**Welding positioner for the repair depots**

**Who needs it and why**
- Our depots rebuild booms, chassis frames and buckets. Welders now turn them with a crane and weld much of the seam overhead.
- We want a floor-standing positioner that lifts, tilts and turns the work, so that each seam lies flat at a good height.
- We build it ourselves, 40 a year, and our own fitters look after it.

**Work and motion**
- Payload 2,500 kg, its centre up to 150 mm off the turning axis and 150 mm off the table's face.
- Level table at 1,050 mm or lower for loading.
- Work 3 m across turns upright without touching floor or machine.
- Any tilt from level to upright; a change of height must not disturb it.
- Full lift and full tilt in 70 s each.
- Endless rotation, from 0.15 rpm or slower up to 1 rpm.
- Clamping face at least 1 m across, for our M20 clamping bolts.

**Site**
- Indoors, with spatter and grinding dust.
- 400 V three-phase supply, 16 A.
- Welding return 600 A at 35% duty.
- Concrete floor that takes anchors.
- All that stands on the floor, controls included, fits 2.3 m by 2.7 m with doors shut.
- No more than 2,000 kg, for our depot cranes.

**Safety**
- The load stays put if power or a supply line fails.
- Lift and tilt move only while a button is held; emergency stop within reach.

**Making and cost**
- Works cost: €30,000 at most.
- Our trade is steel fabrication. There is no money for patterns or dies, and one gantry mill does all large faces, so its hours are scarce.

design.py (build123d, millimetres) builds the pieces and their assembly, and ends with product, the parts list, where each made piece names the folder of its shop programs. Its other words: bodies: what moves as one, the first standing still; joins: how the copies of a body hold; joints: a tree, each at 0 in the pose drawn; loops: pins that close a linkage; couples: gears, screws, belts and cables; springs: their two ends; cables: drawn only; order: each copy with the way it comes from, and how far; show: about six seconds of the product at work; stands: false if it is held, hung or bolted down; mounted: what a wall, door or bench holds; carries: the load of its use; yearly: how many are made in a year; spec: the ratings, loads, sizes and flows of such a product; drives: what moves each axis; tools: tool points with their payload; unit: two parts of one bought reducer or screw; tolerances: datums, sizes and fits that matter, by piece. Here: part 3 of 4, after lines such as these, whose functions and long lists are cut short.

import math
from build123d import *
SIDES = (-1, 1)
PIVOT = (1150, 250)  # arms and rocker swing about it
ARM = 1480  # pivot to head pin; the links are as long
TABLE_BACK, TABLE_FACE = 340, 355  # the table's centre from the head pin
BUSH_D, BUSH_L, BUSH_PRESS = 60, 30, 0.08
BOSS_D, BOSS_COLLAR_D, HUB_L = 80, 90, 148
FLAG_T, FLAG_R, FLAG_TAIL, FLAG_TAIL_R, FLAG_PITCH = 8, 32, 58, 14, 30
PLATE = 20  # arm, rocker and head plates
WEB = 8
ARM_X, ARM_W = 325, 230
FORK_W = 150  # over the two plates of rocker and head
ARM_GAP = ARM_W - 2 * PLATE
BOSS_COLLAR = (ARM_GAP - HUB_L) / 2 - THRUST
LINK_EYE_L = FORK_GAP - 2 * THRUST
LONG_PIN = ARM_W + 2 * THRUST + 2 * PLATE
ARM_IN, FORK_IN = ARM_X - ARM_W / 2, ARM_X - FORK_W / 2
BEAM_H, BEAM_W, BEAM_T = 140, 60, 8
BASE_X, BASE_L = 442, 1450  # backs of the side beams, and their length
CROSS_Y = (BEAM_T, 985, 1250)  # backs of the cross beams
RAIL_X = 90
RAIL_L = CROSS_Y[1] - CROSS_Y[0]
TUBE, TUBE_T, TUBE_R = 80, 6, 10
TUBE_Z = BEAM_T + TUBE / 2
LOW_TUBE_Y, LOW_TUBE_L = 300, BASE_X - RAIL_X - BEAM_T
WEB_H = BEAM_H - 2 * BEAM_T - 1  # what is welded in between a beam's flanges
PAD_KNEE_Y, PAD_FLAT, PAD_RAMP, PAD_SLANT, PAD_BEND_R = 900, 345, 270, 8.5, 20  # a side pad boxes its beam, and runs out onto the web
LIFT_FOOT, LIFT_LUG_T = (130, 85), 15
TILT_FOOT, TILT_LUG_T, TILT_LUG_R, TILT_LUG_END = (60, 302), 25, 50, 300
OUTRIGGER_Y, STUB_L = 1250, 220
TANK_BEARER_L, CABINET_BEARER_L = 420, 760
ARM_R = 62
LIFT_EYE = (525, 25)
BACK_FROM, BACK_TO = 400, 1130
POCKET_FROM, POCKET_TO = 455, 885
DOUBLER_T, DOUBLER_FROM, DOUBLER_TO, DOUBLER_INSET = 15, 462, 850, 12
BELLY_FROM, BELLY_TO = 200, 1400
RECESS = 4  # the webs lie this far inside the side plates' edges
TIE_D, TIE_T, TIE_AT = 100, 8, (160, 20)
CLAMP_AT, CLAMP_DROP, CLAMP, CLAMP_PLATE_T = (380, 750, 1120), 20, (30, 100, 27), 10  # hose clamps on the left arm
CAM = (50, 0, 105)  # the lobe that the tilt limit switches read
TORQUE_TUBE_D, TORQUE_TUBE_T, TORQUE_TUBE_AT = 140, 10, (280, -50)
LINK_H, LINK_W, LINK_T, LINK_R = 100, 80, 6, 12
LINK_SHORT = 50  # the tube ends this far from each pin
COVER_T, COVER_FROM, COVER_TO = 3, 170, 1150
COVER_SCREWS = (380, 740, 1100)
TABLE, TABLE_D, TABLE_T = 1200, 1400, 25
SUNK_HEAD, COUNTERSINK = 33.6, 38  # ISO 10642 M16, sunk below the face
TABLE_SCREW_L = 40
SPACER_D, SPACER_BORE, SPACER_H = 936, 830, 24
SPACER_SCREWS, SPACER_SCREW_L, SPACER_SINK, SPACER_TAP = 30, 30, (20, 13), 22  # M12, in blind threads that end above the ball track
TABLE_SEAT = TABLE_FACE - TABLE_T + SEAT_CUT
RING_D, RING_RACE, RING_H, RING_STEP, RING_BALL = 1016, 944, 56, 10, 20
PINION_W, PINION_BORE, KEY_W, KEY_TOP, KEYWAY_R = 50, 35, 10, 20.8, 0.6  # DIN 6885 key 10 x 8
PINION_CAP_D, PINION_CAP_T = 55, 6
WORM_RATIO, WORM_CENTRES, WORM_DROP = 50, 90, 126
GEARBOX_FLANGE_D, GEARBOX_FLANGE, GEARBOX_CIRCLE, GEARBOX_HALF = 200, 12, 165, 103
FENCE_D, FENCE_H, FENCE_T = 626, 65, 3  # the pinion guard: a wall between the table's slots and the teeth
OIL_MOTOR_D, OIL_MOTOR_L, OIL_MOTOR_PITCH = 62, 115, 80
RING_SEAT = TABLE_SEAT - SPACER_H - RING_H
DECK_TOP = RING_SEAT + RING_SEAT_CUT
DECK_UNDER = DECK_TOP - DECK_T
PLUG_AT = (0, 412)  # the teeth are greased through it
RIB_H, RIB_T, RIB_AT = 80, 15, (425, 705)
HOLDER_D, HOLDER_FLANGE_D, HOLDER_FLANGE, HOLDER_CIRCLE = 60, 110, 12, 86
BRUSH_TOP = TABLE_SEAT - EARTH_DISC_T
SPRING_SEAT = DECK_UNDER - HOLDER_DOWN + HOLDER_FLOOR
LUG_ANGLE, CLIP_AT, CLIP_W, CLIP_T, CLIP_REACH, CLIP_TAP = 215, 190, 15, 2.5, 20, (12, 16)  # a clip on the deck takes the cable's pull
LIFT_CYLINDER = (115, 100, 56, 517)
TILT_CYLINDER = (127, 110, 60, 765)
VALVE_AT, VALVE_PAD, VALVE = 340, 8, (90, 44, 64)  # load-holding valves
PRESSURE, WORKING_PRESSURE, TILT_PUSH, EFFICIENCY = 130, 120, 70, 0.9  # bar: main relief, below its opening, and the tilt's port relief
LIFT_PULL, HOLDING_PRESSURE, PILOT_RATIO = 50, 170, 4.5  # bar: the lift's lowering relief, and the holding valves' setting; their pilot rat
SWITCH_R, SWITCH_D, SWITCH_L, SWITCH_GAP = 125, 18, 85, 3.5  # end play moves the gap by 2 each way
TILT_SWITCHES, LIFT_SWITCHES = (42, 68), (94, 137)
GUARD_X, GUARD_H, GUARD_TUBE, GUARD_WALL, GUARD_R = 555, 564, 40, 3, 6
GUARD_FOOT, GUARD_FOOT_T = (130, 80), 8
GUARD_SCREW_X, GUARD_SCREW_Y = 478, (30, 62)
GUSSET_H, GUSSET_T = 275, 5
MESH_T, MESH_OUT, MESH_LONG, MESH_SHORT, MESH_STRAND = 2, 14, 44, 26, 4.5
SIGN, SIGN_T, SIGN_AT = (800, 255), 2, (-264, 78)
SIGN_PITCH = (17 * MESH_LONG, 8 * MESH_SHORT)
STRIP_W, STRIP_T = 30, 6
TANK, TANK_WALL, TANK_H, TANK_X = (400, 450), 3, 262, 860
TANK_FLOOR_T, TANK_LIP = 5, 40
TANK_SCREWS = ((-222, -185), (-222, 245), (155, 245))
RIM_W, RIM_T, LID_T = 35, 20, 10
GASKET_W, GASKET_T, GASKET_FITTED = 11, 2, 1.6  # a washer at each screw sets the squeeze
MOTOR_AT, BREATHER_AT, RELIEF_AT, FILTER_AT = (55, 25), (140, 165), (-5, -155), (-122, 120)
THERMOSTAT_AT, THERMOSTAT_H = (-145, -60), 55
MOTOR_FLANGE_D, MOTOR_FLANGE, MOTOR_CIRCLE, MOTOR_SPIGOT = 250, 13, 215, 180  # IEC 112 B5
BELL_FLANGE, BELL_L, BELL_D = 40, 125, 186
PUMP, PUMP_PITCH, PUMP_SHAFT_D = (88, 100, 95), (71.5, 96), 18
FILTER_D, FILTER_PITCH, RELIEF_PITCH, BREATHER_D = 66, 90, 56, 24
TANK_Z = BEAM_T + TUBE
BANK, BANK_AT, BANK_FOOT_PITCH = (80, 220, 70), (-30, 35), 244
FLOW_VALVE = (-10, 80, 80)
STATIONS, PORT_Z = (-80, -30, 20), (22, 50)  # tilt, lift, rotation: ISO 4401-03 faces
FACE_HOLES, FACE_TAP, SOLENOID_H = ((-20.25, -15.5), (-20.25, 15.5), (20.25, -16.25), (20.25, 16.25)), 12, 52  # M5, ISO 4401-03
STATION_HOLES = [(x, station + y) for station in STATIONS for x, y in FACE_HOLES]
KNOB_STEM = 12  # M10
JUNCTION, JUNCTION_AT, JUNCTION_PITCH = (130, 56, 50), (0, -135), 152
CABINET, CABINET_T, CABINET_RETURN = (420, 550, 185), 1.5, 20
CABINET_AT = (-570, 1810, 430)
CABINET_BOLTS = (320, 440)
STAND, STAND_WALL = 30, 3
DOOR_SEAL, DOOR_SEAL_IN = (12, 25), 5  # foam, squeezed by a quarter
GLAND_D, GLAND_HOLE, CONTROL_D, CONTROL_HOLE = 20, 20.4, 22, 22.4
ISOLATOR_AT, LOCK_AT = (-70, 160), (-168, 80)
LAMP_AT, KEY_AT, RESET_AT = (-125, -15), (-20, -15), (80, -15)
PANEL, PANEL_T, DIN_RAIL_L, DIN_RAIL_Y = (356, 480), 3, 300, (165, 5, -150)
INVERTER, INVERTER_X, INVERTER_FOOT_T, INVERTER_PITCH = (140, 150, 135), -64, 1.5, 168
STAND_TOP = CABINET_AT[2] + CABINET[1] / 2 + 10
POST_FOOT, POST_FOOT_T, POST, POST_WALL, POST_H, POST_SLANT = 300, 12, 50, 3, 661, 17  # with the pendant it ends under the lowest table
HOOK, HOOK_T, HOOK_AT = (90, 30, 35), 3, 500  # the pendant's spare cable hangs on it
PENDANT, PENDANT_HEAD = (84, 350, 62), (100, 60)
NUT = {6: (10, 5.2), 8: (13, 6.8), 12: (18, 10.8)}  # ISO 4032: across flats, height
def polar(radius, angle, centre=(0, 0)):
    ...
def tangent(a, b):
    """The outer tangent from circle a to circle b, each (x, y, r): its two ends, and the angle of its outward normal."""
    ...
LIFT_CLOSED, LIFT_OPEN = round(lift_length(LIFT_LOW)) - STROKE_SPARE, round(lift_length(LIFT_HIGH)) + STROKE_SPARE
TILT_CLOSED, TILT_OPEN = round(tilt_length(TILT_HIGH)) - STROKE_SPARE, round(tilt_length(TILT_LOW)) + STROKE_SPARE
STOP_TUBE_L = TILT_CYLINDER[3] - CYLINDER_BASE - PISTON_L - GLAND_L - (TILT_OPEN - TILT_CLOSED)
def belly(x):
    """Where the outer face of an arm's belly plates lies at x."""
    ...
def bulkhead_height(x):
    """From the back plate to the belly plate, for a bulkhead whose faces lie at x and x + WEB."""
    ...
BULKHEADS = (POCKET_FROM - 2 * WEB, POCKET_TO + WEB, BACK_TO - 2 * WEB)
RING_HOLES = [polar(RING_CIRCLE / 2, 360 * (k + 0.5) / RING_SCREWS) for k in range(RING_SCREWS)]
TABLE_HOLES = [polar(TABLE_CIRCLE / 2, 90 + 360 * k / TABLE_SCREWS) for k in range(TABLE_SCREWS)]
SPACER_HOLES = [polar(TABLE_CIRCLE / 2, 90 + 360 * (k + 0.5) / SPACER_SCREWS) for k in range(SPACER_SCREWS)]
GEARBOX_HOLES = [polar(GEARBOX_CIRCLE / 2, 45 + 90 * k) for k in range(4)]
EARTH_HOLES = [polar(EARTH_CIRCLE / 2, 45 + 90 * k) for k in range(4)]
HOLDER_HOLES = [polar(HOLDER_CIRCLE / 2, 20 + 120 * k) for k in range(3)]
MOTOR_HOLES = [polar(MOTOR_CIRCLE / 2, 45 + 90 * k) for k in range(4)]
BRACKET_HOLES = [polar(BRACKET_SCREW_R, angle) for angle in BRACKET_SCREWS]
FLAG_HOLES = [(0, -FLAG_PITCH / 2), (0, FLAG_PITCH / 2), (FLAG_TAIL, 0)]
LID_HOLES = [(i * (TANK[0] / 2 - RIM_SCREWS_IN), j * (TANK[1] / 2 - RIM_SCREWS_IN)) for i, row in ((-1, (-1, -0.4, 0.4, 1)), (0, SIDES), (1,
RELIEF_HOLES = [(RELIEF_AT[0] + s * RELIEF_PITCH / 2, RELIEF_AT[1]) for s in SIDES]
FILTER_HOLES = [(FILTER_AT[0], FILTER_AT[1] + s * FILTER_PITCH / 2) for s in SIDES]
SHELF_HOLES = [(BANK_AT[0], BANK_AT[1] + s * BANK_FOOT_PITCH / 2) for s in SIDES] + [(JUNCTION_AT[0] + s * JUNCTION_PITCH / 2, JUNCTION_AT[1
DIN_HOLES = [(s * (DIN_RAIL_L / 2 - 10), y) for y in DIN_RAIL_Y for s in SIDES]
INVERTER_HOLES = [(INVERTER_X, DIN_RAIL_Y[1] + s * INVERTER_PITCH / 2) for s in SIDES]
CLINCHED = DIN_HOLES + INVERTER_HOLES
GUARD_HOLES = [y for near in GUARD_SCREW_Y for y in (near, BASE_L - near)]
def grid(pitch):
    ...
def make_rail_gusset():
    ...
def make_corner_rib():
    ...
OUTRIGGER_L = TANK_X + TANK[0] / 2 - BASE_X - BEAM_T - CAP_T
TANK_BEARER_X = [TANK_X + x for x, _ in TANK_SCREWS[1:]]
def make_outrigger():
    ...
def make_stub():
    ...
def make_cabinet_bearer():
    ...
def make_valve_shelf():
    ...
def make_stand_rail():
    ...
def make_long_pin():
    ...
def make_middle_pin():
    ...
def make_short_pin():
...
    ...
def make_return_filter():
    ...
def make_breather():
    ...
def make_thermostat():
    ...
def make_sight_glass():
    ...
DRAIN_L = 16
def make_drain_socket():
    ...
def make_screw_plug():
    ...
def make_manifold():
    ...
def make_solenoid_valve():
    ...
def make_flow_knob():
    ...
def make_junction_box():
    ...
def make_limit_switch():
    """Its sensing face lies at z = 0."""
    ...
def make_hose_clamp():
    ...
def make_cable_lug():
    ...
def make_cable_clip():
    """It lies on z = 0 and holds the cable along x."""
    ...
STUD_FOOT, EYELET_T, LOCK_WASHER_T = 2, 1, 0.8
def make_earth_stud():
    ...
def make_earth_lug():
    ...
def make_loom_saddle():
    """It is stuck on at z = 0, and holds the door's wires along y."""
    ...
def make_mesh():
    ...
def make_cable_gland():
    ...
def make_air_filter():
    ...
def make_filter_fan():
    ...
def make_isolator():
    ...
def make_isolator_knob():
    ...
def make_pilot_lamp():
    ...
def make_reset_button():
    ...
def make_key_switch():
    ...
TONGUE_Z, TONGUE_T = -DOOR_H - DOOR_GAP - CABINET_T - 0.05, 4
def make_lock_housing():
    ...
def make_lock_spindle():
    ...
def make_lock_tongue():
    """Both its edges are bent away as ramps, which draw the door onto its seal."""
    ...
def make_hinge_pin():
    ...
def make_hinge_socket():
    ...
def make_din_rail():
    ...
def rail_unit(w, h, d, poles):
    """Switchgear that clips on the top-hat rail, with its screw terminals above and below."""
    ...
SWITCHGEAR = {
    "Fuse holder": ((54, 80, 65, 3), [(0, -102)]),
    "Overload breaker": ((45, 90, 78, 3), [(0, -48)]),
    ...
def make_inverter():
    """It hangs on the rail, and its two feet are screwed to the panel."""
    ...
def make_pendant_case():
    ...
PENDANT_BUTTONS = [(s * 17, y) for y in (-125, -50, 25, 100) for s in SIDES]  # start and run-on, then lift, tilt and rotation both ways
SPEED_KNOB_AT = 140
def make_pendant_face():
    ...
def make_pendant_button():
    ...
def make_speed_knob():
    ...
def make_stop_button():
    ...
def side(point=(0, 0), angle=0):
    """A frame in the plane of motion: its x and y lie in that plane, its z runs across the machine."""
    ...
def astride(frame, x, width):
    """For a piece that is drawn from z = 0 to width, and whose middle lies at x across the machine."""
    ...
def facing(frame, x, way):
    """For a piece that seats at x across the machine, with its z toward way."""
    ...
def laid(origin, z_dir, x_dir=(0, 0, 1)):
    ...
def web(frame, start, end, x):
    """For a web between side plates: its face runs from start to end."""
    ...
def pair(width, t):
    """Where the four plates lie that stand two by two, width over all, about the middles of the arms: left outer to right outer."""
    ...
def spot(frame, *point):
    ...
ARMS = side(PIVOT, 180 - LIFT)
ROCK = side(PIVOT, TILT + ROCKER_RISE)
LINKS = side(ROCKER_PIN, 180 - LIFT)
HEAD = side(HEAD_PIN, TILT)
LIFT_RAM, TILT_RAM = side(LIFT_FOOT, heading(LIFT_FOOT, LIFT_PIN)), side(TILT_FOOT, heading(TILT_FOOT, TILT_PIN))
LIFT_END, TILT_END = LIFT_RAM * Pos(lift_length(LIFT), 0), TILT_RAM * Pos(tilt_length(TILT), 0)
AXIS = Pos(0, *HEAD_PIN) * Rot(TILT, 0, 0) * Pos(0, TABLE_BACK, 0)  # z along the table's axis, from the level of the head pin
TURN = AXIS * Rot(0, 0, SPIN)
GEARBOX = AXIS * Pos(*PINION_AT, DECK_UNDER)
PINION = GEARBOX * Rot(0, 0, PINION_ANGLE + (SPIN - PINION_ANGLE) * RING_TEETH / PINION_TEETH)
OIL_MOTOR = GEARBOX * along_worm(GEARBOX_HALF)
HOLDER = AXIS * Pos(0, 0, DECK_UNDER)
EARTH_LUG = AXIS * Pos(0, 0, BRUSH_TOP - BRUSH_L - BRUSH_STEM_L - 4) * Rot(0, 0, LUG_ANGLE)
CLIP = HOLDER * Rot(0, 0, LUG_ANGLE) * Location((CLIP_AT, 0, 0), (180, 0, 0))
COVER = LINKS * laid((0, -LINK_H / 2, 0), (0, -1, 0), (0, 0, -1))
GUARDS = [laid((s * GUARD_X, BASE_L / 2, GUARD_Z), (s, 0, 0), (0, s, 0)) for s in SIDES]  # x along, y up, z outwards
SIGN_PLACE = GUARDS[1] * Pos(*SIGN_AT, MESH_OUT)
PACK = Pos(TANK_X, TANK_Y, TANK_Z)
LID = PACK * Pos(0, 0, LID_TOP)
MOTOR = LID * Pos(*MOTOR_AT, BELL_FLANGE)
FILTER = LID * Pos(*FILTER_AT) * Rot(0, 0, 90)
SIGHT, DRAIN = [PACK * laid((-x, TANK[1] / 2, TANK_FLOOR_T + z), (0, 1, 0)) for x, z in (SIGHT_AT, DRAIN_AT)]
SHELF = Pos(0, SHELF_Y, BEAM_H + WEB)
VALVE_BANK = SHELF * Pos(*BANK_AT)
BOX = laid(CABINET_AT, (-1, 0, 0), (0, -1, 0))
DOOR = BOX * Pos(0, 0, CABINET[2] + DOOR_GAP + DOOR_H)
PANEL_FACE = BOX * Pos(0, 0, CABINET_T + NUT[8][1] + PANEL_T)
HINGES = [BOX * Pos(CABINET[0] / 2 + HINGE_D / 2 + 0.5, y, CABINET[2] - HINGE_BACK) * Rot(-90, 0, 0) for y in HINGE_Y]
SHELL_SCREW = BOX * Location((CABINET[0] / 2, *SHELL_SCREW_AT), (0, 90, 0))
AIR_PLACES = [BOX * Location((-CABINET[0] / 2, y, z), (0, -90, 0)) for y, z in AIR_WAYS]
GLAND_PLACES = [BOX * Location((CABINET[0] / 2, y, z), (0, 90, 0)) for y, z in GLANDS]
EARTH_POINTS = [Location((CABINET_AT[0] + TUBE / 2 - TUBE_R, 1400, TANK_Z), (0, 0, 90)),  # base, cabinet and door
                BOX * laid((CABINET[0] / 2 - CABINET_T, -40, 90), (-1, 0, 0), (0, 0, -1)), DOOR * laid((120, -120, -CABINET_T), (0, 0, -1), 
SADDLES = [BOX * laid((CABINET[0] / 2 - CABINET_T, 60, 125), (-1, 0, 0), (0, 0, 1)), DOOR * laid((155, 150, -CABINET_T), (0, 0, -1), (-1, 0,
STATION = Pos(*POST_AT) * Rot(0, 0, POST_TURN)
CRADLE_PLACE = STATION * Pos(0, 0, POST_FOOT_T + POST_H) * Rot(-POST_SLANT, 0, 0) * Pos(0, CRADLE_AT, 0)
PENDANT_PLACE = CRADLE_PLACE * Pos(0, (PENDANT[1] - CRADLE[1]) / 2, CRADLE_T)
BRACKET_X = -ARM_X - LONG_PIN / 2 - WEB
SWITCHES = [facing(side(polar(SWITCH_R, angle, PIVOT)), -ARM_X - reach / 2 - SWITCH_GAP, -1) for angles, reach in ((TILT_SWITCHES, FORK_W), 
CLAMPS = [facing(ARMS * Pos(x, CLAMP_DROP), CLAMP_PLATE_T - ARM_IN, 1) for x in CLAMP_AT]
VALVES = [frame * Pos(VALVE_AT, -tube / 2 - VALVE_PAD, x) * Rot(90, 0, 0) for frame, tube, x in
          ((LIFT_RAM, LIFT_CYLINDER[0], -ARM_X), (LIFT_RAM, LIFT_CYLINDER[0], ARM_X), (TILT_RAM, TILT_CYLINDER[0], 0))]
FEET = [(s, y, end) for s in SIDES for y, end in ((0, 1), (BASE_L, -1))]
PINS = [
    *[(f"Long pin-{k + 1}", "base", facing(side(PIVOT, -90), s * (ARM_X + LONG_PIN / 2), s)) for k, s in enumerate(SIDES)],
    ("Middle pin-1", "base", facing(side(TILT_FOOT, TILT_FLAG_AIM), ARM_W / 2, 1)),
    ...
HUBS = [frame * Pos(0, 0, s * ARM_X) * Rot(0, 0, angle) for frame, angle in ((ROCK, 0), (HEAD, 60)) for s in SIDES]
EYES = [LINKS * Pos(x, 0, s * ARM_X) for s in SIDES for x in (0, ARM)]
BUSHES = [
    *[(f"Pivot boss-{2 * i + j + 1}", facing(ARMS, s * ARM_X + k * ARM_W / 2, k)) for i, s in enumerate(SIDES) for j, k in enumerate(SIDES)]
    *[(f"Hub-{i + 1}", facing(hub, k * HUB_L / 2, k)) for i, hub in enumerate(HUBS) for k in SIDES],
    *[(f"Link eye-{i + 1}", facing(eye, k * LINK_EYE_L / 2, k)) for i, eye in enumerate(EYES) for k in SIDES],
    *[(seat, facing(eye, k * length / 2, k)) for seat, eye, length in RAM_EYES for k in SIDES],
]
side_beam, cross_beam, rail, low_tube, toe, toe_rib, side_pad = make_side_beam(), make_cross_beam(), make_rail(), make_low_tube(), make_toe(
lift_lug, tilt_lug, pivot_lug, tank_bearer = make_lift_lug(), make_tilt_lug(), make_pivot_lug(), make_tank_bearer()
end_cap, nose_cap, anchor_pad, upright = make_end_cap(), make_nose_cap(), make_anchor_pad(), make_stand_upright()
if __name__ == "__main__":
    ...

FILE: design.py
    long_pin, middle_pin, short_pin, flag, bush, nipple = make_long_pin(), make_middle_pin(), make_short_pin(), make_flag(), make_bush(), make_grease_nipple()
    pin_boss, pivot_boss, hub, link_eye = make_pin_boss(), make_pivot_boss(), make_hub(), make_link_eye()
    outer_plate, inner_plate, arm_back, upper_belly, lower_belly = make_outer_arm_plate(), make_inner_arm_plate(), make_arm_back(), make_upper_belly(), make_lower_belly()
    pocket_foot, pocket_head, arm_end, doubler = make_pocket_foot(), make_pocket_head(), make_arm_end(), make_pocket_doubler()
    rocker_plate, rocker_web, tilt_ear, link_tube, cheek = make_rocker_plate(), make_rocker_web(), make_tilt_ear(), make_link_tube(), make_link_cheek()
    head_plate, head_rib, table_screw, corner_rib, screw_plug = make_head_plate(), make_head_rib(), make_table_screw(), make_corner_rib(), make_screw_plug()
    lift_barrel, lift_rod, lift_rod_eye, holding_valve = make_lift_barrel(), make_lift_rod(), make_lift_rod_eye(), make_holding_valve()
    guard_rail, guard_post, guard_foot, gusset, mesh, strip = make_guard_rail(), make_guard_post(), make_guard_foot(), make_guard_gusset(), make_mesh(), make_sign_strip()
    solenoid_valve, limit_switch, hose_clamp, gland, din_rail = make_solenoid_valve(), make_limit_switch(), make_hose_clamp(), make_cable_gland(), make_din_rail()
    saddle, cabinet_end, hinge_pin, hinge_socket, pendant_button = make_loom_saddle(), make_cabinet_end(), make_hinge_pin(), make_hinge_socket(), make_pendant_button()
    m8x20, m8x25, m8x35, m8x55, m12x65, spacer_screw = cap_screw(8, 20), cap_screw(8, 25), cap_screw(8, 35), cap_screw(8, 55), cap_screw(12, 65), cap_screw(12, SPACER_SCREW_L)
    hex6x12, hex8x16, hex8x20, hex8x50, hex10x30, hex12x80 = hex_bolt(6, 12), hex_bolt(8, 16), hex_bolt(8, 20), hex_bolt(8, 50), hex_bolt(10, 30), hex_bolt(12, 80)
    rail_gusset, clamp_plate, cabinet_lip, motor_nut, rail_nut = make_rail_gusset(), make_clamp_plate(), make_cabinet_lip(), make_motor_nut(), make_rail_nut()
    m5x60, m6x10, nut8, gland_nut, panel_nut, switch_nut = cap_screw(5, 60), button_screw(10), nut(8, *NUT[8]), nut(GLAND_D, 26, 6), nut(CONTROL_D, 27, 6), nut(SWITCH_D, 24, 4)
    earth_stud, earth_lug, nut6, washer6, washer8 = make_earth_stud(), make_earth_lug(), nut(6, *NUT[6]), washer(6.4, 11, LOCK_WASHER_T), washer(8.4, 16, 1.6)
    gear = {name: [PANEL_FACE * Pos(x, DIN_RAIL_Y[row]) * unit for unit in [rail_unit(*sizes)] for row, x in places] for name, (sizes, places) in SWITCHGEAR.items()}

    stub = laid((-BASE_X - BEAM_T, OUTRIGGER_Y + TUBE / 2, TUBE_Z), (-1, 0, 0))
    outrigger = laid((BASE_X + BEAM_T, OUTRIGGER_Y + TUBE / 2, TUBE_Z), (1, 0, 0))
    tank_bearers = [laid((x, OUTRIGGER_Y + TUBE, TUBE_Z), (0, 1, 0)) for x in TANK_BEARER_X]
    cabinet_bearer = laid((CABINET_AT[0] + TUBE / 2 - TUBE_R, OUTRIGGER_Y + TUBE, TUBE_Z), (0, 1, 0))
    stand_x, back_y = CABINET_AT[0] + STAND / 2, RECESS + WEB - ARM_R
    bulkheads = [[web(ARMS, (x, back_y), (x, back_y + bulkhead_height(x)), s * ARM_X) for s in SIDES] for x in BULKHEADS]
    web_start, web_end, web_normal = tangent(CAM, TORQUE_TUBE_SEAT)
    rocker_webs = [web(ROCK, polar(-RECESS - WEB, web_normal, web_start), polar(-RECESS - WEB, web_normal, web_end), s * ARM_X) for s in SIDES]
    bosses = [(s * ARM_X + k * (ARM_GAP / 2 - BOSS_COLLAR), k) for s in SIDES for k in SIDES]

    assembly = Compound(children=[
        *[laid((s * BASE_X, (1 - s) * BASE_L / 2, BEAM_H / 2), (0, s, 0)) * side_beam for s in SIDES],  # Side beam
        *[laid((-way * BASE_X, y, BEAM_H / 2), (way, 0, 0)) * cross_beam for y, way in zip(CROSS_Y, (1, -1, 1))],  # Cross beam
        *[laid((s * RAIL_X, CROSS_Y[0] + (1 - s) * RAIL_L / 2, BEAM_H / 2), (0, s, 0)) * rail for s in SIDES],  # Rail
        *[Location((s * (RAIL_X + BEAM_W), CROSS_Y[1], BEAM_H - BEAM_T * (s > 0)), (0, 180 * (s < 0), 0)) * rail_gusset for s in SIDES],  # Rail gusset
        *[laid((s * (RAIL_X + BEAM_T), LOW_TUBE_Y + TUBE / 2, TUBE_Z), (s, 0, 0)) * low_tube for s in SIDES],  # Low tube
        *[Location((s * BASE_X, 0, BEAM_T * (s < 0)), (0, 180 * (s < 0), 0)) * toe for s in SIDES],  # Toe
        *[astride(side(), s * (BASE_X + BEAM_T / 2), BEAM_T) * toe_rib for s in SIDES],  # Toe rib
        *[laid((s * (BASE_X + BEAM_W - RECESS), PAD_KNEE_Y, BEAM_T + WEB_H / 2), (-s, 0, 0), (0, -1, 0)) * side_pad for s in SIDES],  # Side pad
        *[Location((s * (BASE_X + (BEAM_W + BEAM_T) / 2), RECESS + WEB, BEAM_T + WEB_H / 2), (90, 0, 0)) * corner_rib for s in SIDES],  # Corner rib
        *[astride(side(LIFT_FOOT), x, LIFT_LUG_T) * lift_lug for x in pair(FORK_W, LIFT_LUG_T)],  # Lift lug
        *[astride(side(TILT_FOOT), s * (ARM_W - TILT_LUG_T) / 2, TILT_LUG_T) * tilt_lug for s in SIDES],  # Tilt lug
        *[astride(side(PIVOT), x, PLATE) * pivot_lug for x in pair(LONG_PIN, PLATE)],  # Pivot lug
        SHELF * Pos(0, 0, -WEB) * make_valve_shelf(),  # Valve shelf-1
        outrigger * make_outrigger(),  # Outrigger-1
        stub * make_stub(),  # Stub-1
        *[place * tank_bearer for place in tank_bearers],  # Tank bearer
        cabinet_bearer * make_cabinet_bearer(),  # Cabinet bearer-1
        *[place * end_cap for place in [outrigger * Pos(0, 0, OUTRIGGER_L)] + [bearer * Pos(0, 0, TANK_BEARER_L) for bearer in tank_bearers]],  # End cap
        *[place * Location((0, 0, length - TUBE / 2), (0, 45, 0)) * nose_cap for place, length in ((stub, STUB_L), (cabinet_bearer, CABINET_BEARER_L))],  # Nose cap
        *[Pos(place.position.X, place.position.Y + length + 5) * anchor_pad for place, length in zip([*tank_bearers, cabinet_bearer], (TANK_BEARER_L, TANK_BEARER_L, CABINET_BEARER_L))],  # Anchor pad
        *[Pos(stand_x, CABINET_AT[1] + s * CABINET_BOLTS[0] / 2, TANK_Z) * upright for s in SIDES],  # Stand upright
        laid((stand_x, CABINET_AT[1] - CABINET[0] / 2, STAND_TOP - STAND / 2), (0, 1, 0)) * make_stand_rail(),  # Stand rail-1

        *[astride(ARMS, s * (ARM_X + (ARM_W - PLATE) / 2), PLATE) * outer_plate for s in SIDES],  # Outer arm plate
        *[astride(ARMS, s * (ARM_IN + PLATE / 2), PLATE) * inner_plate for s in SIDES],  # Inner arm plate
        *[facing(ARMS, x, k) * pivot_boss for x, k in bosses],  # Pivot boss
        *[facing(ARMS * Pos(*at), x, k) * pin_boss for at in (LIFT_EYE, (ARM, 0)) for x, k in bosses],  # Pin boss
        *[astride(ARMS, x, DOUBLER_T) * doubler for x in pair(ARM_GAP, DOUBLER_T)],  # Pocket doubler
        *[web(ARMS, (BACK_FROM, back_y), (BACK_TO, back_y), s * ARM_X) * arm_back for s in SIDES],  # Arm back
        *[web(ARMS, belly(POCKET_TO), belly(BELLY_TO), s * ARM_X) * upper_belly for s in SIDES],  # Upper belly
        *[web(ARMS, belly(BELLY_FROM), belly(POCKET_FROM), s * ARM_X) * lower_belly for s in SIDES],  # Lower belly
        *[place * pocket_foot for place in bulkheads[0]],  # Pocket foot
        *[place * pocket_head for place in bulkheads[1]],  # Pocket head
        *[place * arm_end for place in bulkheads[2]],  # Arm end
        astride(ARMS * Pos(*TIE_AT) * Rot(0, 0, 150), 0, 2 * ARM_IN) * make_arm_tie(),  # Arm tie-1

        *[astride(ROCK, x, PLATE) * rocker_plate for x in pair(FORK_W, PLATE)],  # Rocker plate
        *[place * rocker_web for place in rocker_webs],  # Rocker web
        astride(ROCK * Pos(*TORQUE_TUBE_AT) * Rot(0, 0, 230), 0, 2 * FORK_IN) * make_torque_tube(),  # Torque tube-1
        *[astride(ROCK, s * (FORK_W - PLATE) / 2, PLATE) * tilt_ear for s in SIDES],  # Tilt ear
        *[astride(place, 0, HUB_L) * hub for place in HUBS],  # Hub

        *[LINKS * laid((LINK_SHORT, 0, s * ARM_X), (1, 0, 0), (0, -1, 0)) * link_tube for s in SIDES],  # Link tube
        *[astride(eye * Rot(0, 0, 180 * (i % 2)), k * (LINK_W + WEB) / 2, WEB) * cheek for i, eye in enumerate(EYES) for k in SIDES],  # Link cheek
        *[astride(eye, 0, LINK_EYE_L) * link_eye for eye in EYES],  # Link eye
        COVER * make_link_cover(),  # Link cover-1
        *[COVER * Pos(s * ARM_X, y, COVER_T) * m6x10 for s in SIDES for y in COVER_SCREWS],  # Cover screw

        AXIS * Pos(0, 0, DECK_UNDER) * make_deck(),  # Deck-1
        *[astride(HEAD, x, PLATE) * head_plate for x in pair(FORK_W, PLATE)],  # Head plate
        *[AXIS * Location((0, y - TABLE_BACK + RIB_T / 2, DECK_UNDER - RIB_H / 2), (90, 0, 0)) * head_rib for y in RIB_AT],  # Head rib
        GEARBOX * make_gearbox_case(),  # Gearbox case-1
        GEARBOX * along_worm(-GEARBOX_HALF) * make_gearbox_cap(),  # Gearbox cap-1
        PINION * make_worm_wheel(),  # Worm wheel-1
        OIL_MOTOR * make_worm(),  # Worm-1
        *[GEARBOX * Location((x, y, -GEARBOX_FLANGE), (180, 0, 0)) * hex10x30 for x, y in GEARBOX_HOLES],  # Gearbox bolt
        OIL_MOTOR * make_oil_motor(),  # Oil motor-1
        OIL_MOTOR * make_oil_motor_shaft(),  # Oil motor shaft-1
        *[OIL_MOTOR * Pos(s * OIL_MOTOR_PITCH / 2, 0, 10) * m8x20 for s in SIDES],  # Oil motor screw
        PINION * Pos(0, 0, PINION_SEAT) * make_pinion(),  # Pinion-1
        PINION * Pos(0, 0, PINION_SEAT + PINION_W) * make_pinion_cap(),  # Pinion cap-1
        PINION * Pos(0, 0, PINION_SEAT + PINION_W + PINION_CAP_T) * hex10x30,  # Pinion bolt-1
        AXIS * Pos(0, 0, DECK_TOP) * make_pinion_guard(),  # Pinion guard-1
        AXIS * Pos(0, 0, DECK_TOP + FENCE_H) * make_guard_lip(),  # Guard lip-1
        AXIS * Location((*PLUG_AT, DECK_UNDER), (180, 0, 0)) * screw_plug,  # Grease plug-1
        AXIS * Pos(0, 0, RING_SEAT) * make_ring_outer(),  # Slewing ring outer-1
        AXIS * Pos(0, 0, RING_SEAT) * make_ring_seal(),  # Slewing ring seal-1
        TURN * Pos(0, 0, RING_SEAT) * make_ring_inner(),  # Slewing ring gear-1
        *[AXIS * Pos(x, y, RING_SEAT + RING_H - RING_STEP) * m12x65 for x, y in RING_HOLES],  # Ring screw
        HOLDER * make_brush_holder(),  # Brush holder-1
        *[HOLDER * Location((x, y, -HOLDER_FLANGE), (180, 0, 0)) * washer8 for x, y in HOLDER_HOLES],  # Holder washer
        *[HOLDER * Location((x, y, -HOLDER_FLANGE - 1.6), (180, 0, 0)) * m8x25 for x, y in HOLDER_HOLES],  # Holder screw
        AXIS * Pos(0, 0, SPRING_SEAT) * make_brush_spring(),  # Brush spring-1
        AXIS * Pos(0, 0, BRUSH_TOP) * make_earth_brush(),  # Earth brush-1
        EARTH_LUG * make_cable_lug(),  # Cable lug-1
        EARTH_LUG * Rot(180, 0, 0) * washer(10.5, 18, 1),  # Lug lock washer-1
        EARTH_LUG * Location((0, 0, -1), (180, 0, 0)) * hex_bolt(10, 20),  # Lug bolt-1
        CLIP * make_cable_clip(),  # Cable clip-1
        CLIP * Pos(0, -CLIP_REACH, CLIP_T) * hex6x12,  # Clip screw-1
        TURN * Pos(0, 0, BRUSH_TOP) * make_earth_disc(),  # Earth disc-1
        *[TURN * Location((x, y, BRUSH_TOP), (180, 0, 0)) * m8x25 for x, y in EARTH_HOLES],  # Disc screw
        TURN * Pos(0, 0, TABLE_SEAT - SPACER_H) * make_table_spacer(),  # Table spacer-1
        *[TURN * Pos(x, y, TABLE_SEAT - SPACER_SINK[1]) * spacer_screw for x, y in SPACER_HOLES],  # Spacer screw
        TURN * Pos(0, 0, TABLE_FACE - TABLE_T) * make_table(),  # Table-1
        *[TURN * Pos(x, y, TABLE_FACE - (COUNTERSINK - SUNK_HEAD) / 2) * table_screw for x, y in TABLE_HOLES],  # Table screw

        *[place * long_pin for name, _, place in PINS if "Long" in name],  # Long pin
        *[place * middle_pin for name, _, place in PINS if "Middle" in name],  # Middle pin
        *[place * short_pin for name, _, place in PINS if "Short" in name],  # Short pin
        *[place * flag for _, _, place in PINS],  # Flag
        *[place * Pos(x, y, FLAG_T) * m8x20 for _, _, place in PINS for x, y in FLAG_HOLES],  # Flag screw
        *[place * Pos(0, 0, FLAG_T) * nipple for _, _, place in PINS],  # Grease nipple
        *[place * Location((0, 0, -LONG_PIN), (180, 0, 0)) * nipple for _, _, place in PINS[:2]],  # Grease nipple
        *[place * Location((BOSS_COLLAR_D / 2, 0, 0), (0, 90, 0)) * nipple for place in HUBS],  # Grease nipple
        *[place * bush for _, place in BUSHES],  # Bush

        *[LIFT_RAM * Pos(0, 0, s * ARM_X) * lift_barrel for s in SIDES],  # Lift barrel
        *[LIFT_END * Pos(0, 0, s * ARM_X) * lift_rod for s in SIDES],  # Lift rod
        *[LIFT_END * Pos(0, 0, s * ARM_X) * lift_rod_eye for s in SIDES],  # Lift rod eye
        TILT_RAM * make_tilt_barrel(),  # Tilt barrel-1
        TILT_END * make_tilt_rod(),  # Tilt rod-1
        TILT_END * make_tilt_rod_eye(),  # Tilt rod eye-1
        *[place * holding_valve for place in VALVES],  # Holding valve
        *[place * Pos(x, y, VALVE[1]) * m8x55 for place in VALVES for x, y in VALVE_HOLES],  # Valve screw
        *[place * Pos(0, 0, -CLAMP_PLATE_T) * clamp_plate for place in CLAMPS],  # Clamp plate
        *[place * hose_clamp for place in CLAMPS],  # Hose clamp
        *[place * Pos(0, 0, CLAMP[2]) * m8x35 for place in CLAMPS],  # Clamp screw

        side(PIVOT) * Pos(0, 0, BRACKET_X) * make_switch_bracket(),  # Switch bracket-1

        *[facing(side(PIVOT) * Pos(*at), BRACKET_X, -1) * m8x20 for at in BRACKET_HOLES],  # Bracket screw
        *[place * limit_switch for place in SWITCHES],  # Limit switch
        *[facing(side(polar(SWITCH_R, angle, PIVOT)), x, way) * switch_nut for x, way in ((BRACKET_X, -1), (BRACKET_X + WEB, 1)) for angle in TILT_SWITCHES + LIFT_SWITCHES],  # Switch nut
        VALVE_BANK * make_manifold(),  # Manifold-1
        *[VALVE_BANK * Pos(0, y, BANK[2]) * solenoid_valve for y in STATIONS],  # Solenoid valve
        *[VALVE_BANK * Pos(x, y, BANK[2] + SOLENOID_H) * m5x60 for x, y in STATION_HOLES],  # Station screw
        VALVE_BANK * Pos(0, 0, BANK[2]) * Pos(*FLOW_VALVE) * make_flow_knob(),  # Flow knob-1
        SHELF * Pos(*JUNCTION_AT) * make_junction_box(),  # Junction box-1
        *[SHELF * Pos(x, y, z) * hex8x16 for (x, y), z in zip(SHELF_HOLES, (8, 8, 6, 6))],  # Shelf screw

        *[guard * laid((k * (BASE_L - GUARD_TUBE) / 2, k * (GUARD_H - GUARD_TUBE) / 2, 0), (-k, 0, 0), (0, -k, 0)) * guard_rail for guard in GUARDS for k in SIDES],  # Guard rail
        *[guard * laid((k * (BASE_L - GUARD_TUBE) / 2, (GUARD_TUBE - GUARD_H) / 2, 0), (0, 1, 0), (-k, 0, 0)) * guard_post for guard in GUARDS for k in SIDES],  # Guard post
        *[guard * Pos(0, 0, MESH_OUT - MESH_T) * mesh for guard in GUARDS],  # Mesh
        *[laid((s * (GUARD_OUT - GUARD_FOOT[0] / 2), y + end * GUARD_FOOT[1] / 2, BEAM_H + GUARD_FOOT_T * (s != end)), (0, 0, s * end), (s, 0, 0)) * guard_foot for s, y, end in FEET],  # Guard foot
        *[laid((s * (GUARD_OUT - GUARD_TUBE), y + end * (GUARD_R + GUSSET_T / 2) + s * GUSSET_T / 2, BEAM_H + GUARD_FOOT_T), (0, -s, 0), (s, 0, 0)) * gusset for s, y, end in FEET],  # Guard gusset
        *[Pos(s * GUARD_SCREW_X, y, BEAM_H + GUARD_FOOT_T) * hex8x16 for s in SIDES for y in GUARD_HOLES],  # Guard screw
        SIGN_PLACE * make_sign_plate(),  # Sign plate-1
        *[SIGN_PLACE * Pos(s * SIGN_PITCH[0] / 2, 0, -MESH_T - STRIP_T) * strip for s in SIDES],  # Sign strip
        *[SIGN_PLACE * Pos(x, y, SIGN_T) * m6x10 for x, y in grid(SIGN_PITCH)],  # Sign screw

        PACK * make_tank_floor(),  # Tank floor-1
        PACK * Pos(0, 0, TANK_FLOOR_T) * make_tank_front(),  # Tank front-1
        PACK * Location((0, 0, TANK_FLOOR_T), (0, 0, 180)) * make_tank_back(),  # Tank back-1
        PACK * Pos(0, 0, TANK_FLOOR_T + TANK_H) * make_tank_rim(),  # Tank rim-1
        LID * Pos(0, 0, -LID_T - GASKET_FITTED) * make_tank_gasket(),  # Tank gasket-1
        *[LID * Pos(x, y, -LID_T - GASKET_FITTED) * washer8 for x, y in LID_HOLES],  # Lid washer
        LID * Pos(0, 0, -LID_T) * make_tank_lid(),  # Tank lid-1
        *[LID * Pos(x, y) * hex8x20 for x, y in LID_HOLES],  # Lid screw
        *[PACK * Pos(x, y, TANK_FLOOR_T) * hex6x12 for x, y in TANK_SCREWS],  # Tank screw
        SIGHT * make_sight_glass(),  # Sight glass-1
        SIGHT * Pos(0, 0, -TANK_WALL - 6) * gland_nut,  # Sight glass nut-1
        DRAIN * make_drain_socket(),  # Drain socket-1
        DRAIN * Pos(0, 0, DRAIN_L) * screw_plug,  # Drain plug-1
        MOTOR * make_motor_housing(),  # Motor housing-1
        MOTOR * make_motor_cowl(),  # Motor cowl-1
        MOTOR * make_motor_shaft(),  # Motor shaft-1
        MOTOR * make_bell_housing(),  # Bell housing-1
        MOTOR * make_coupling(),  # Coupling-1
        *[MOTOR * Location((x, y, -BELL_FLANGE - LID_T), (180, 0, 0)) * hex12x80 for x, y in MOTOR_HOLES],  # Motor bolt
        *[MOTOR * Pos(x, y, MOTOR_FLANGE) * motor_nut for x, y in MOTOR_HOLES],  # Motor nut
        MOTOR * Pos(0, 0, -BELL_L) * make_gear_pump(),  # Gear pump-1
        MOTOR * Pos(0, 0, -BELL_L) * make_pump_shaft(),  # Pump shaft-1
        *[MOTOR * Location((x, y, -BELL_L - 14), (180, 0, 0)) * m8x25 for x, y in grid(PUMP_PITCH)],  # Pump screw
        LID * Pos(*RELIEF_AT) * make_relief_block(),  # Relief block-1
        LID * Pos(*RELIEF_AT) * Pos(*GAUGE_AT, RELIEF[2]) * make_pressure_gauge(),  # Pressure gauge-1
        *[LID * Pos(x, y, RELIEF[2]) * m8x55 for x, y in RELIEF_HOLES],  # Relief screw
        FILTER * make_return_filter(),  # Return filter-1
        *[LID * Pos(x, y, 10) * m8x20 for x, y in FILTER_HOLES],  # Filter screw
        LID * Pos(*BREATHER_AT) * make_breather(),  # Breather-1
        LID * Pos(*THERMOSTAT_AT) * make_thermostat(),  # Oil thermostat-1

        BOX * make_cabinet_shell(),  # Cabinet shell-1
        *[BOX * Location((0, s * CABINET[1] / 2, CABINET[2] / 2), (s * 90, 0, 0)) * cabinet_end for s in SIDES],  # Cabinet end
        *[BOX * Pos(0, s * (CABINET[1] - CABINET_RETURN - CABINET_T) / 2, CABINET[2] - CABINET_T) * cabinet_lip for s in SIDES],  # Cabinet lip
        *[BOX * Location((x, y, -STAND), (180, 0, 0)) * hex8x50 for x, y in grid(CABINET_BOLTS)],  # Cabinet bolt
        *[place * Pos(x, y) * nut8 for place in (BOX * Pos(0, 0, CABINET_T), PANEL_FACE) for x, y in grid(CABINET_BOLTS)],  # Cabinet nut
        PANEL_FACE * Pos(0, 0, -PANEL_T) * make_mounting_panel(),  # Mounting panel-1
        *[PANEL_FACE * Pos(0, y) * din_rail for y in DIN_RAIL_Y],  # DIN rail
        *[PANEL_FACE * Pos(x, y, 1) * m6x10 for x, y in DIN_HOLES],  # Rail screw
        *[PANEL_FACE * Location((x, y, -PANEL_T), (180, 0, 0)) * rail_nut for x, y in CLINCHED],  # Rail nut
        *gear["Fuse holder"],  # Fuse holder
        *gear["Overload breaker"],  # Overload breaker
        *gear["Contactor"],  # Contactor
        *gear["Mains terminals"],  # Mains terminals
        PANEL_FACE * Pos(INVERTER_X, DIN_RAIL_Y[1]) * make_inverter(),  # Inverter-1
        *[PANEL_FACE * Pos(x, y, INVERTER_FOOT_T) * m6x10 for x, y in INVERTER_HOLES],  # Inverter screw
        *gear["Power supply"],  # Power supply
        *gear["Safety relay"],  # Safety relay
        *gear["Relay module"],  # Relay module
        *gear["Terminal strip"],  # Terminal strip
        *[place * gland for place in GLAND_PLACES],  # Cable gland
        *[place * Pos(0, 0, -CABINET_T - 6) * gland_nut for place in GLAND_PLACES],  # Gland nut
        AIR_PLACES[0] * make_filter_fan(),  # Filter fan-1
        AIR_PLACES[1] * make_air_filter(),  # Air filter-1
        SHELL_SCREW * m6x10,  # Shell screw-1
        SHELL_SCREW * Pos(0, 0, -CABINET_T - NUT[6][1]) * nut6,  # Shell nut-1
        *[place * earth_stud for place in EARTH_POINTS],  # Earth stud
        *[place * Pos(0, 0, STUD_FOOT) * earth_lug for place in EARTH_POINTS],  # Earth lug
        *[place * Pos(0, 0, STUD_FOOT + EYELET_T) * washer6 for place in EARTH_POINTS],  # Earth lock washer
        *[place * Pos(0, 0, STUD_FOOT + EYELET_T + LOCK_WASHER_T) * nut6 for place in EARTH_POINTS],  # Earth nut
        *[place * saddle for place in SADDLES],  # Loom saddle
        *[place * hinge_pin for place in HINGES],  # Hinge pin
        *[place * hinge_socket for place in HINGES],  # Hinge socket
        DOOR * Rot(0, 180, 0) * make_cabinet_door(),  # Cabinet door-1
        DOOR * Pos(0, 0, -CABINET_T - DOOR_SEAL[1]) * flat_frame(CABINET, DOOR_SEAL_IN, *DOOR_SEAL, 6),  # Door seal-1
        DOOR * Pos(*ISOLATOR_AT) * make_isolator(),  # Isolator-1
        DOOR * Pos(*ISOLATOR_AT, 22) * make_isolator_knob(),  # Isolator knob-1
        DOOR * Pos(*LAMP_AT) * make_pilot_lamp(),  # Pilot lamp-1
        DOOR * Pos(*KEY_AT) * make_key_switch(),  # Key switch-1
        DOOR * Pos(*RESET_AT) * make_reset_button(),  # Reset button-1
        DOOR * Pos(*LOCK_AT) * make_lock_housing(),  # Lock housing-1
        DOOR * Pos(*LOCK_AT) * make_lock_spindle(),  # Lock spindle-1
        DOOR * Pos(*LOCK_AT) * make_lock_tongue(),  # Lock tongue-1
        DOOR * Location((*LOCK_AT, TONGUE_Z - TONGUE_T), (180, 0, 0)) * m6x10,  # Lock screw-1
        *[DOOR * Pos(*at, -CABINET_T - 6) * panel_nut for at in (ISOLATOR_AT, LAMP_AT, KEY_AT, RESET_AT, LOCK_AT)],  # Panel nut

        STATION * make_post_foot(),  # Post foot-1
        STATION * Location((0, 0, POST_FOOT_T), (0, 0, 90)) * make_post(),  # Post-1
        CRADLE_PLACE * make_cradle(),  # Cradle-1
        STATION * Pos(-(POST + HOOK[0]) / 2, 0, HOOK_AT) * make_cable_hook(),  # Cable hook-1
        PENDANT_PLACE * make_pendant_case(),  # Pendant case-1
        PENDANT_PLACE * Pos(0, 0, PENDANT[2]) * make_pendant_face(),  # Pendant face-1
        *[PENDANT_PLACE * Pos(x, y, PENDANT[2] + 2) * pendant_button for x, y in PENDANT_BUTTONS],  # Pendant button
        PENDANT_PLACE * Pos(0, SPEED_KNOB_AT, PENDANT[2] + 2) * make_speed_knob(),  # Speed knob-1
        PENDANT_PLACE * Pos(0, -(PENDANT[1] + PENDANT_HEAD[1]) / 2, PENDANT[2]) * make_stop_button(),  # Emergency stop button-1
    ])


# The product

CREAM, BLUE, DEEP_BLUE = "#ece8da paint", "#1a63a8 paint", "#123f86 paint"
S355, S235, DC01 = "structural steel S355", "mild steel S235", "steel DC01"
GEARBOX_TORQUE, STALL_TORQUE = 470, 560  # N m at the pinion: rated, and where the crossport relief opens
MESH_EFFICIENCY, RING_FRICTION = 0.96, 370  # the ring loses so many N m under full load


def made(material, finish, *names):
    return {name: {"folder": name.lower().replace(" ", "_"), "material": material, "finish": finish} for name in names}


def standard(size, *names):
    return {name: {"bought": size} for name in names}


def unit(bought, material="steel", **parts):
    """The parts of one bought unit: each with its finish, its grams and its threads."""
    return {name.replace("_", " "): {"bought": bought, "material": material, "finish": finish, "grams": grams, **({"threads": threads} if threads else {})}
            for name, (finish, grams, *threads) in parts.items()}


def thread(male, d, pitch, start, end):
    return {"male": male, "d": d, "pitch": pitch, "from": list(start), "to": list(end)}


def stud(d, pitch, length):
    return thread(True, d, pitch, (0, 0, 0), (0, 0, -length))


def tapped(d, pitch, points, top, depth):
    return [thread(False, d, pitch, (x, y, top), (x, y, top - depth)) for x, y in points]


def pad_threads(tube):
    return [thread(False, 8, 1.25, (VALVE_AT + x, -tube / 2 - VALVE_PAD, z), (VALVE_AT + x, 14 - tube / 2 - VALVE_PAD, z)) for x, z in VALVE_HOLES]


def each(name, first, last=None):
    """Copies 1 to first, or first to last."""
    return [f"{name}-{k}" for k in (range(first, last + 1) if last else range(1, first + 1))]


def one(*names):
    return [f"{name}-1" for name in names]


def nth(k, *names):
    return [f"{name}-{k}" for name in names]


PIECES = {
    **made(S355, CREAM, "Side beam", "Cross beam", "Rail", "Rail gusset", "Low tube", "Toe", "Toe rib", "Corner rib", "Side pad", "Lift lug", "Tilt lug", "Pivot lug", "Valve shelf",
           "Outrigger", "Stub", "Tank bearer", "Cabinet bearer", "End cap", "Nose cap", "Anchor pad", "Stand upright", "Stand rail",
           "Outer arm plate", "Inner arm plate", "Pivot boss", "Pin boss", "Arm back", "Upper belly", "Lower belly", "Pocket foot", "Pocket head", "Arm end", "Pocket doubler", "Arm tie", "Clamp plate",
           "Rocker plate", "Rocker web", "Torque tube", "Tilt ear", "Hub", "Link tube", "Link cheek", "Link eye",
           "Deck", "Head plate", "Head rib", "Table", "Table spacer", "Flag", "Switch bracket"),
    **made(S235, CREAM, "Pinion guard", "Tank floor", "Tank front", "Tank back", "Tank rim", "Tank lid"),
    **made(S235, BLUE, "Guard rail", "Guard post", "Guard foot", "Guard gusset", "Sign strip", "Post foot", "Post", "Cradle", "Cable hook"),
    **made(S235, DEEP_BLUE, "Link cover"),
    **made(S235, "white paint", "Sign plate"),
    **made(S235, "zinc steel", "Pinion cap", "Mounting panel"),
    **made(DC01, "#dcd9c8 paint", "Cabinet shell", "Cabinet end", "Cabinet lip", "Cabinet door"),
    **made("case-hardening steel 16MnCr5", "steel", "Long pin", "Middle pin", "Short pin", "Pinion"),
    **made("phosphor bronze", "bronze", "Bush", "Earth brush"),
    **made("copper", "copper", "Earth disc"),
    **made("phenolic laminate", "brown plastic", "Brush holder"),
    **made("spring steel", "steel", "Brush spring"),
    **made("rubber NBR", "black rubber", "Tank gasket"),

    # Screws on the flags, the head, the table and the pump go in with medium thread lock; those through the tank's lid with thread sealant.
    # The earth disc is bedded on its bare seat in contact grease
    "Flag screw": {"bought": "ISO4762 M8x20", "finish": "zinc steel"},
    **standard("ISO4762 M5x60", "Station screw"),
    **standard("ISO4762 M8x20", "Oil motor screw", "Bracket screw", "Filter screw"),
    **standard("ISO4762 M8x25", "Holder screw", "Disc screw", "Pump screw"),
    **standard("ISO4762 M8x35", "Clamp screw"),
    **standard("ISO4762 M8x55", "Valve screw", "Relief screw"),
    **standard(f"ISO4762 M12x{SPACER_SCREW_L}", "Spacer screw"),
    **standard("ISO4762 M12x65", "Ring screw"),
    **standard("ISO4017 M6x12", "Tank screw", "Clip screw"),
    **standard("ISO4017 M8x16", "Shelf screw", "Guard screw"),
    **standard("ISO4017 M8x20", "Lid screw"),
    **standard("ISO4017 M8x50", "Cabinet bolt"),
    **standard("ISO4017 M10x20", "Lug bolt"),
    **standard("ISO4017 M10x30", "Gearbox bolt", "Pinion bolt"),
    **standard("ISO4017 M12x80", "Motor bolt"),
    **standard("ISO7380 M6x10", "Cover screw", "Sign screw", "Rail screw", "Inverter screw", "Lock screw", "Shell screw"),
    **standard("ISO7089 M8", "Holder washer", "Lid washer"),
    **standard("CLINCH M6", "Rail nut"),
    **standard("ISO4032 M6", "Earth nut", "Shell nut"),
    **standard("ISO4032 M8", "Cabinet nut"),
    **standard("ISO7040 M12", "Motor nut"),
    **unit(f"countersunk socket screw M16 x {TABLE_SCREW_L}, ISO 10642, 10.9", Table_screw=(CREAM, 76, thread(True, 16, 2, (0, 0, -15), (0, 0, -TABLE_SCREW_L)))),
    **unit("cone grease nipple M6 x 1, DIN 71412", Grease_nipple=("zinc steel", 3.1, stud(6, 1, 5.5))),

    **unit(f"hydraulic cylinder 100/56 x {LIFT_OPEN - LIFT_CLOSED}, double-acting, 210 bar, with seals and wiper, cross-tube eyes bored {BUSH_D} H7",
           Lift_barrel=(CREAM, 16700, *pad_threads(LIFT_CYLINDER[0])), Lift_rod=("chrome", 11500), Lift_rod_eye=(CREAM, 2550)),
    **unit(f"hydraulic cylinder 110/60 x {TILT_OPEN - TILT_CLOSED}, double-acting, 210 bar, with a stop tube of {STOP_TUBE_L}, seals and wiper, cross-tube eyes bored {BUSH_D} H7",
           Tilt_barrel=(CREAM, 27200, *pad_threads(TILT_CYLINDER[0])), Tilt_rod=("chrome", 19500), Tilt_rod_eye=(CREAM, 1750)),
    **unit(f"double load-holding valve, flanged, G3/8, 350 bar, set to {HOLDING_PRESSURE} bar, pilot ratio {PILOT_RATIO}", Holding_valve=("zinc steel", 2100)),
    **unit("four-point ball slewing ring 1016 x 56, sealed, with hardened internal gear module 6, 143 teeth, centring diameters 945 and 882, cut and drilled to order",
           Slewing_ring_outer=("blackened steel", 38000), Slewing_ring_seal=("black rubber", 60),
           Slewing_ring_gear=("blackened steel", 43000, *tapped(12, 1.75, SPACER_HOLES, RING_H, SPACER_TAP))),
    **unit("push-on edge seal with wiper lip for sheet of 3 mm, flame-retardant", "rubber CR", Guard_lip=("black rubber", 200)),
    **unit(f"worm gearbox size 90, {WORM_RATIO}:1, self-locking at rest, {GEARBOX_TORQUE} N m, output flange 200 with bearings for 12 kN, keyed shaft 35",
           Gearbox_case=(CREAM, 11500,
                         *[thread(False, 8, 1.25, spot(along_worm(GEARBOX_HALF), s * OIL_MOTOR_PITCH / 2, 0, 0), spot(along_worm(GEARBOX_HALF), s * OIL_MOTOR_PITCH / 2, 0, -14)) for s in SIDES]),
           Gearbox_cap=("black plastic", 100), Worm_wheel=("bronze", 6500, *tapped(10, 1.5, [(0, 0)], PINION_SEAT + PINION_W - 2, 25)), Worm=("steel", 1200)),
    **unit("orbital hydraulic motor 20 cc, 25 N m, 1000 rpm, shaft 16", Oil_motor=("black paint", 2100), Oil_motor_shaft=("steel", 150)),
    **unit("three-phase motor IEC 112M B5 for inverter duty, 4 kW, 1440 rpm, 400 V 8.3 A", Motor_housing=("#14204a paint", 26000), Motor_cowl=("#14204a paint", 800), Motor_shaft=("steel", 2200)),
    **unit("bell housing 250 for IEC 112 B5 and a group 2 pump, with its gaskets", "aluminium", Bell_housing=("aluminium", 3200, *tapped(8, 1.25, grid(PUMP_PITCH), 14 - BELL_L, 14))),
    **unit("jaw coupling size 28, keyed bores 28 and 18", "aluminium", Coupling=("aluminium", 550)),
    **unit("internal gear pump with group 2 flange, 8 cc, 100 to 3000 rpm, 250 bar, with suction strainer", "aluminium", Gear_pump=("aluminium", 2600), Pump_shaft=("steel", 230)),
    **unit(f"tank-top relief and check valve block, {PRESSURE} bar, with lid gasket, hose adaptors G3/8 underneath and at the side, down pipe, gauge port G1/4",
           Relief_block=("black paint", 1900, *tapped(GAUGE_THREAD, 1.337, [GAUGE_AT], RELIEF[2], 14))),
    **unit("glycerine gauge 63, 250 bar, G1/4", "stainless steel", Pressure_gauge=("stainless steel", 210, stud(GAUGE_THREAD, 1.337, 12))),
    **unit("tank-top return filter, 25 micron, G1/2", "aluminium", Return_filter=("black paint", 700)),
    **unit("filler breather M24 x 1.5", "PA6", Breather=("black plastic", 40, stud(24, 1.5, 14))),
    **unit("immersion thermostat M24 x 1.5, opens at 65 C, 24 V 2 A, with plug", "brass", Oil_thermostat=("brass", 210, stud(BREATHER_D, 1.5, 14))),
    **unit("oil level glass M20 x 1.5", "PA12", Sight_glass=("clear", 12, stud(GLAND_D, 1.5, 11))),
    **unit("weld-on socket M20 x 1.5", S235, Drain_socket=(CREAM, 50, *tapped(GLAND_D, 1.5, [(0, 0)], DRAIN_L, DRAIN_L))),
    **unit("screw plug DIN 908 M20 x 1.5, with its sealing ring", Drain_plug=("zinc steel", 42, stud(GLAND_D, 1.5, 14)), Grease_plug=("zinc steel", 42, stud(GLAND_D, 1.5, 14))),
    **unit(f"valve bank: three 4/3 solenoid valves ISO 4401-03, 24 V DC 30 W, with lockable return throttle, port reliefs {TILT_PUSH} bar for the tilt's push and {LIFT_PULL} bar for lowering, and crossport relief",
           Manifold=("black paint", 9500, *tapped(5, 0.8, STATION_HOLES, BANK[2], FACE_TAP), *tapped(10, 1, [FLOW_VALVE[:2]], BANK[2] + FLOW_VALVE[2], KNOB_STEM + 4)),
           Solenoid_valve=("black paint", 2000), Flow_knob=("red plastic", 50, stud(10, 1, KNOB_STEM))),
    **unit("junction box with 20 terminals and gripping membrane entries, IP65", "ABS", Junction_box=("grey plastic", 300)),
    **unit("inductive proximity sensor M18 x 1, range 8 mm, 24 V DC, PNP, 200 mA, make and break outputs, with plug", "brass", Limit_switch=("nickel", 70, thread(True, SWITCH_D, 1, (0, 0, 1), (0, 0, SWITCH_L - 5)))),
    **unit("lock nut M18 x 1", "brass", Switch_nut=("nickel", 8, *tapped(SWITCH_D, 1, [(0, 0)], 4, 4))),
    **unit("clamp block for two hoses of 16 mm and a cable of 20 mm, with steel cover plate", "PP", Hose_clamp=("black plastic", 60)),
    **unit("cable lug 120 mm2 for M10", "copper", Cable_lug=("tin", 75)),
    **unit("rubber-lined cable clip 20 mm, band 15 wide, for M6", Cable_clip=("zinc steel", 16)),
    **unit("serrated lock washer M10, DIN 6798", Lug_lock_washer=("zinc steel", 1.3)),
    **unit("serrated lock washer M6, DIN 6798", Earth_lock_washer=("zinc steel", 0.4)),
    **unit("weld-on earth stud M6 x 12 with contact flange", S235, Earth_stud=("copper", 4.5, thread(True, 6, 1, (0, 0, STUD_FOOT), (0, 0, 14)))),
    **unit("ring terminal 6 mm2 for M6", "copper", Earth_lug=("tin", 3)),
    **unit("self-adhesive saddle with cable tie", "PA6", Loom_saddle=("white plastic", 4)),
    **unit("expanded steel mesh 44 x 26 x 4.5 x 2, flattened, cut to size", S235, Mesh=(BLUE, 4200)),

    **unit("cable gland M20 x 1.5, cable 6 to 13 mm, nylon, IP68", "PA6", Cable_gland=("grey plastic", 10, stud(GLAND_D, 1.5, 8))),
    **unit("lock nut M20 x 1.5", "PA6", Gland_nut=("grey plastic", 2, *tapped(GLAND_D, 1.5, [(0, 0)], 6, 6)), Sight_glass_nut=("grey plastic", 2, *tapped(GLAND_D, 1.5, [(0, 0)], 6, 6))),
    **unit("fixing nut M22 x 1.5", "PA6", Panel_nut=("black plastic", 2, *tapped(CONTROL_D, 1.5, [(0, 0)], 6, 6))),
    **unit("main switch, 3 poles, 25 A 400 V, lockable, 22 mm fixing", "PA6", Isolator=("yellow plastic", 150, stud(CONTROL_D, 1.5, 14)), Isolator_knob=("red plastic", 25)),
    **unit("pilot lamp 22 mm, LED 24 V", "PC", Pilot_lamp=("white plastic", 30, stud(CONTROL_D, 1.5, 14))),
    **unit("key switch 22 mm, 24 V 2 A", "PA6", Key_switch=("black plastic", 60, stud(CONTROL_D, 1.5, 14))),
    **unit("reset push button 22 mm, 24 V 2 A", "PA6", Reset_button=("black plastic", 35, stud(CONTROL_D, 1.5, 14))),
    **unit("quarter-turn cabinet lock with square key and stops", "zinc", Lock_housing=("black paint", 45, stud(CONTROL_D, 1.5, 14)),
           Lock_spindle=("zinc steel", 20, thread(False, 6, 1, (0, 0, TONGUE_Z - TONGUE_T + 0.2), (0, 0, TONGUE_Z - TONGUE_T + 13)))),
    **unit("lock tongue 45 with lead-in ramps and square hole 8", Lock_tongue=("zinc steel", 42)),
    **unit("self-adhesive sealing strip 12 x 25, soft closed-cell foam", "foam", Door_seal=("black foam", 54)),
    **unit("weld-on lift-off hinge 60 x 11", S235, Hinge_pin=("#dcd9c8 paint", 32), Hinge_socket=("#dcd9c8 paint", 24)),
    **unit("top-hat rail 35 x 7.5, EN 60715", DIN_rail=("zinc steel", 100)),
    **unit("fuse holder, 3 poles, with fuses 16 A 400 V", "PA6", Fuse_holder=("grey plastic", 190)),
    **unit("overload circuit breaker 6 to 10 A, 400 V, with thermal cut-out", "PA6", Overload_breaker=("grey plastic", 280)),
    **unit("contactor 4 kW 400 V, coil 24 V DC", "PA6", Contactor=("grey plastic", 480)),
    **unit("mains terminals, 3 poles, neutral and 3 earths, 400 V 32 A, under a warning cover", "PA6", Mains_terminals=("grey plastic", 130)),
    **unit("frequency inverter 4 kW, 400 V 9.5 A, sensorless vector, with mains filter, fan and rail clip", "PC", Inverter=("grey plastic", 1800)),
    **unit("filter fan for a cut-out of 92 x 92, 25 m3/h, 24 V DC 4 W, IP54", "ABS", Filter_fan=("grey plastic", 200)),
    **unit("outlet grille with filter mat for a cut-out of 92 x 92, IP54", "ABS", Air_filter=("grey plastic", 60)),
    **unit("power supply 400 V to 24 V DC, 5 A, fused", "aluminium", Power_supply=("aluminium", 620)),
    **unit("two-channel safety relay 24 V DC, 6 A", "PA6", Safety_relay=("yellow plastic", 190)),
    **unit("relay module, eight changeover relays 24 V DC 6 A", "PA6", Relay_module=("grey plastic", 280)),
    **unit("terminal strip, 48 ways, 2.5 mm2, 24 A", "PA6", Terminal_strip=("grey plastic", 400)),
    **unit("pendant station 24 V, six hold-to-run buttons, start, run-on, speed potentiometer and emergency stop, IP65", "PP",
           Pendant_case=("black plastic", 900), Pendant_face=("yellow plastic", 40), Pendant_button=("black plastic", 15), Speed_knob=("light grey plastic", 20),
           Emergency_stop_button=("red plastic", 40)),
}


def pin_kit(k):
    """Pin k with its flag, screws and nipple."""
    return [PINS[k - 1][0], f"Flag-{k}", *each("Flag screw", 3 * k - 2, 3 * k), f"Grease nipple-{k}"]


def pins_of(body):
    return [copy for k, (_, holder, _) in enumerate(PINS, 1) if holder == body for copy in pin_kit(k)]


def valve_kit(k):
    return [f"Holding valve-{k}", *each("Valve screw", 2 * k - 1, 2 * k)]


def bushes_in(eye):
    return [f"Bush-{k}" for k, (seat, _) in enumerate(BUSHES, 1) if seat == eye]


ARM_WEBS = ("Arm back", "Pocket foot", "Pocket head", "Arm end", "Upper belly", "Lower belly")
EARTH_KIT = ("Earth lug", "Earth lock washer", "Earth nut")
DOOR_PARTS = ("Isolator", "Pilot lamp", "Key switch", "Reset button")
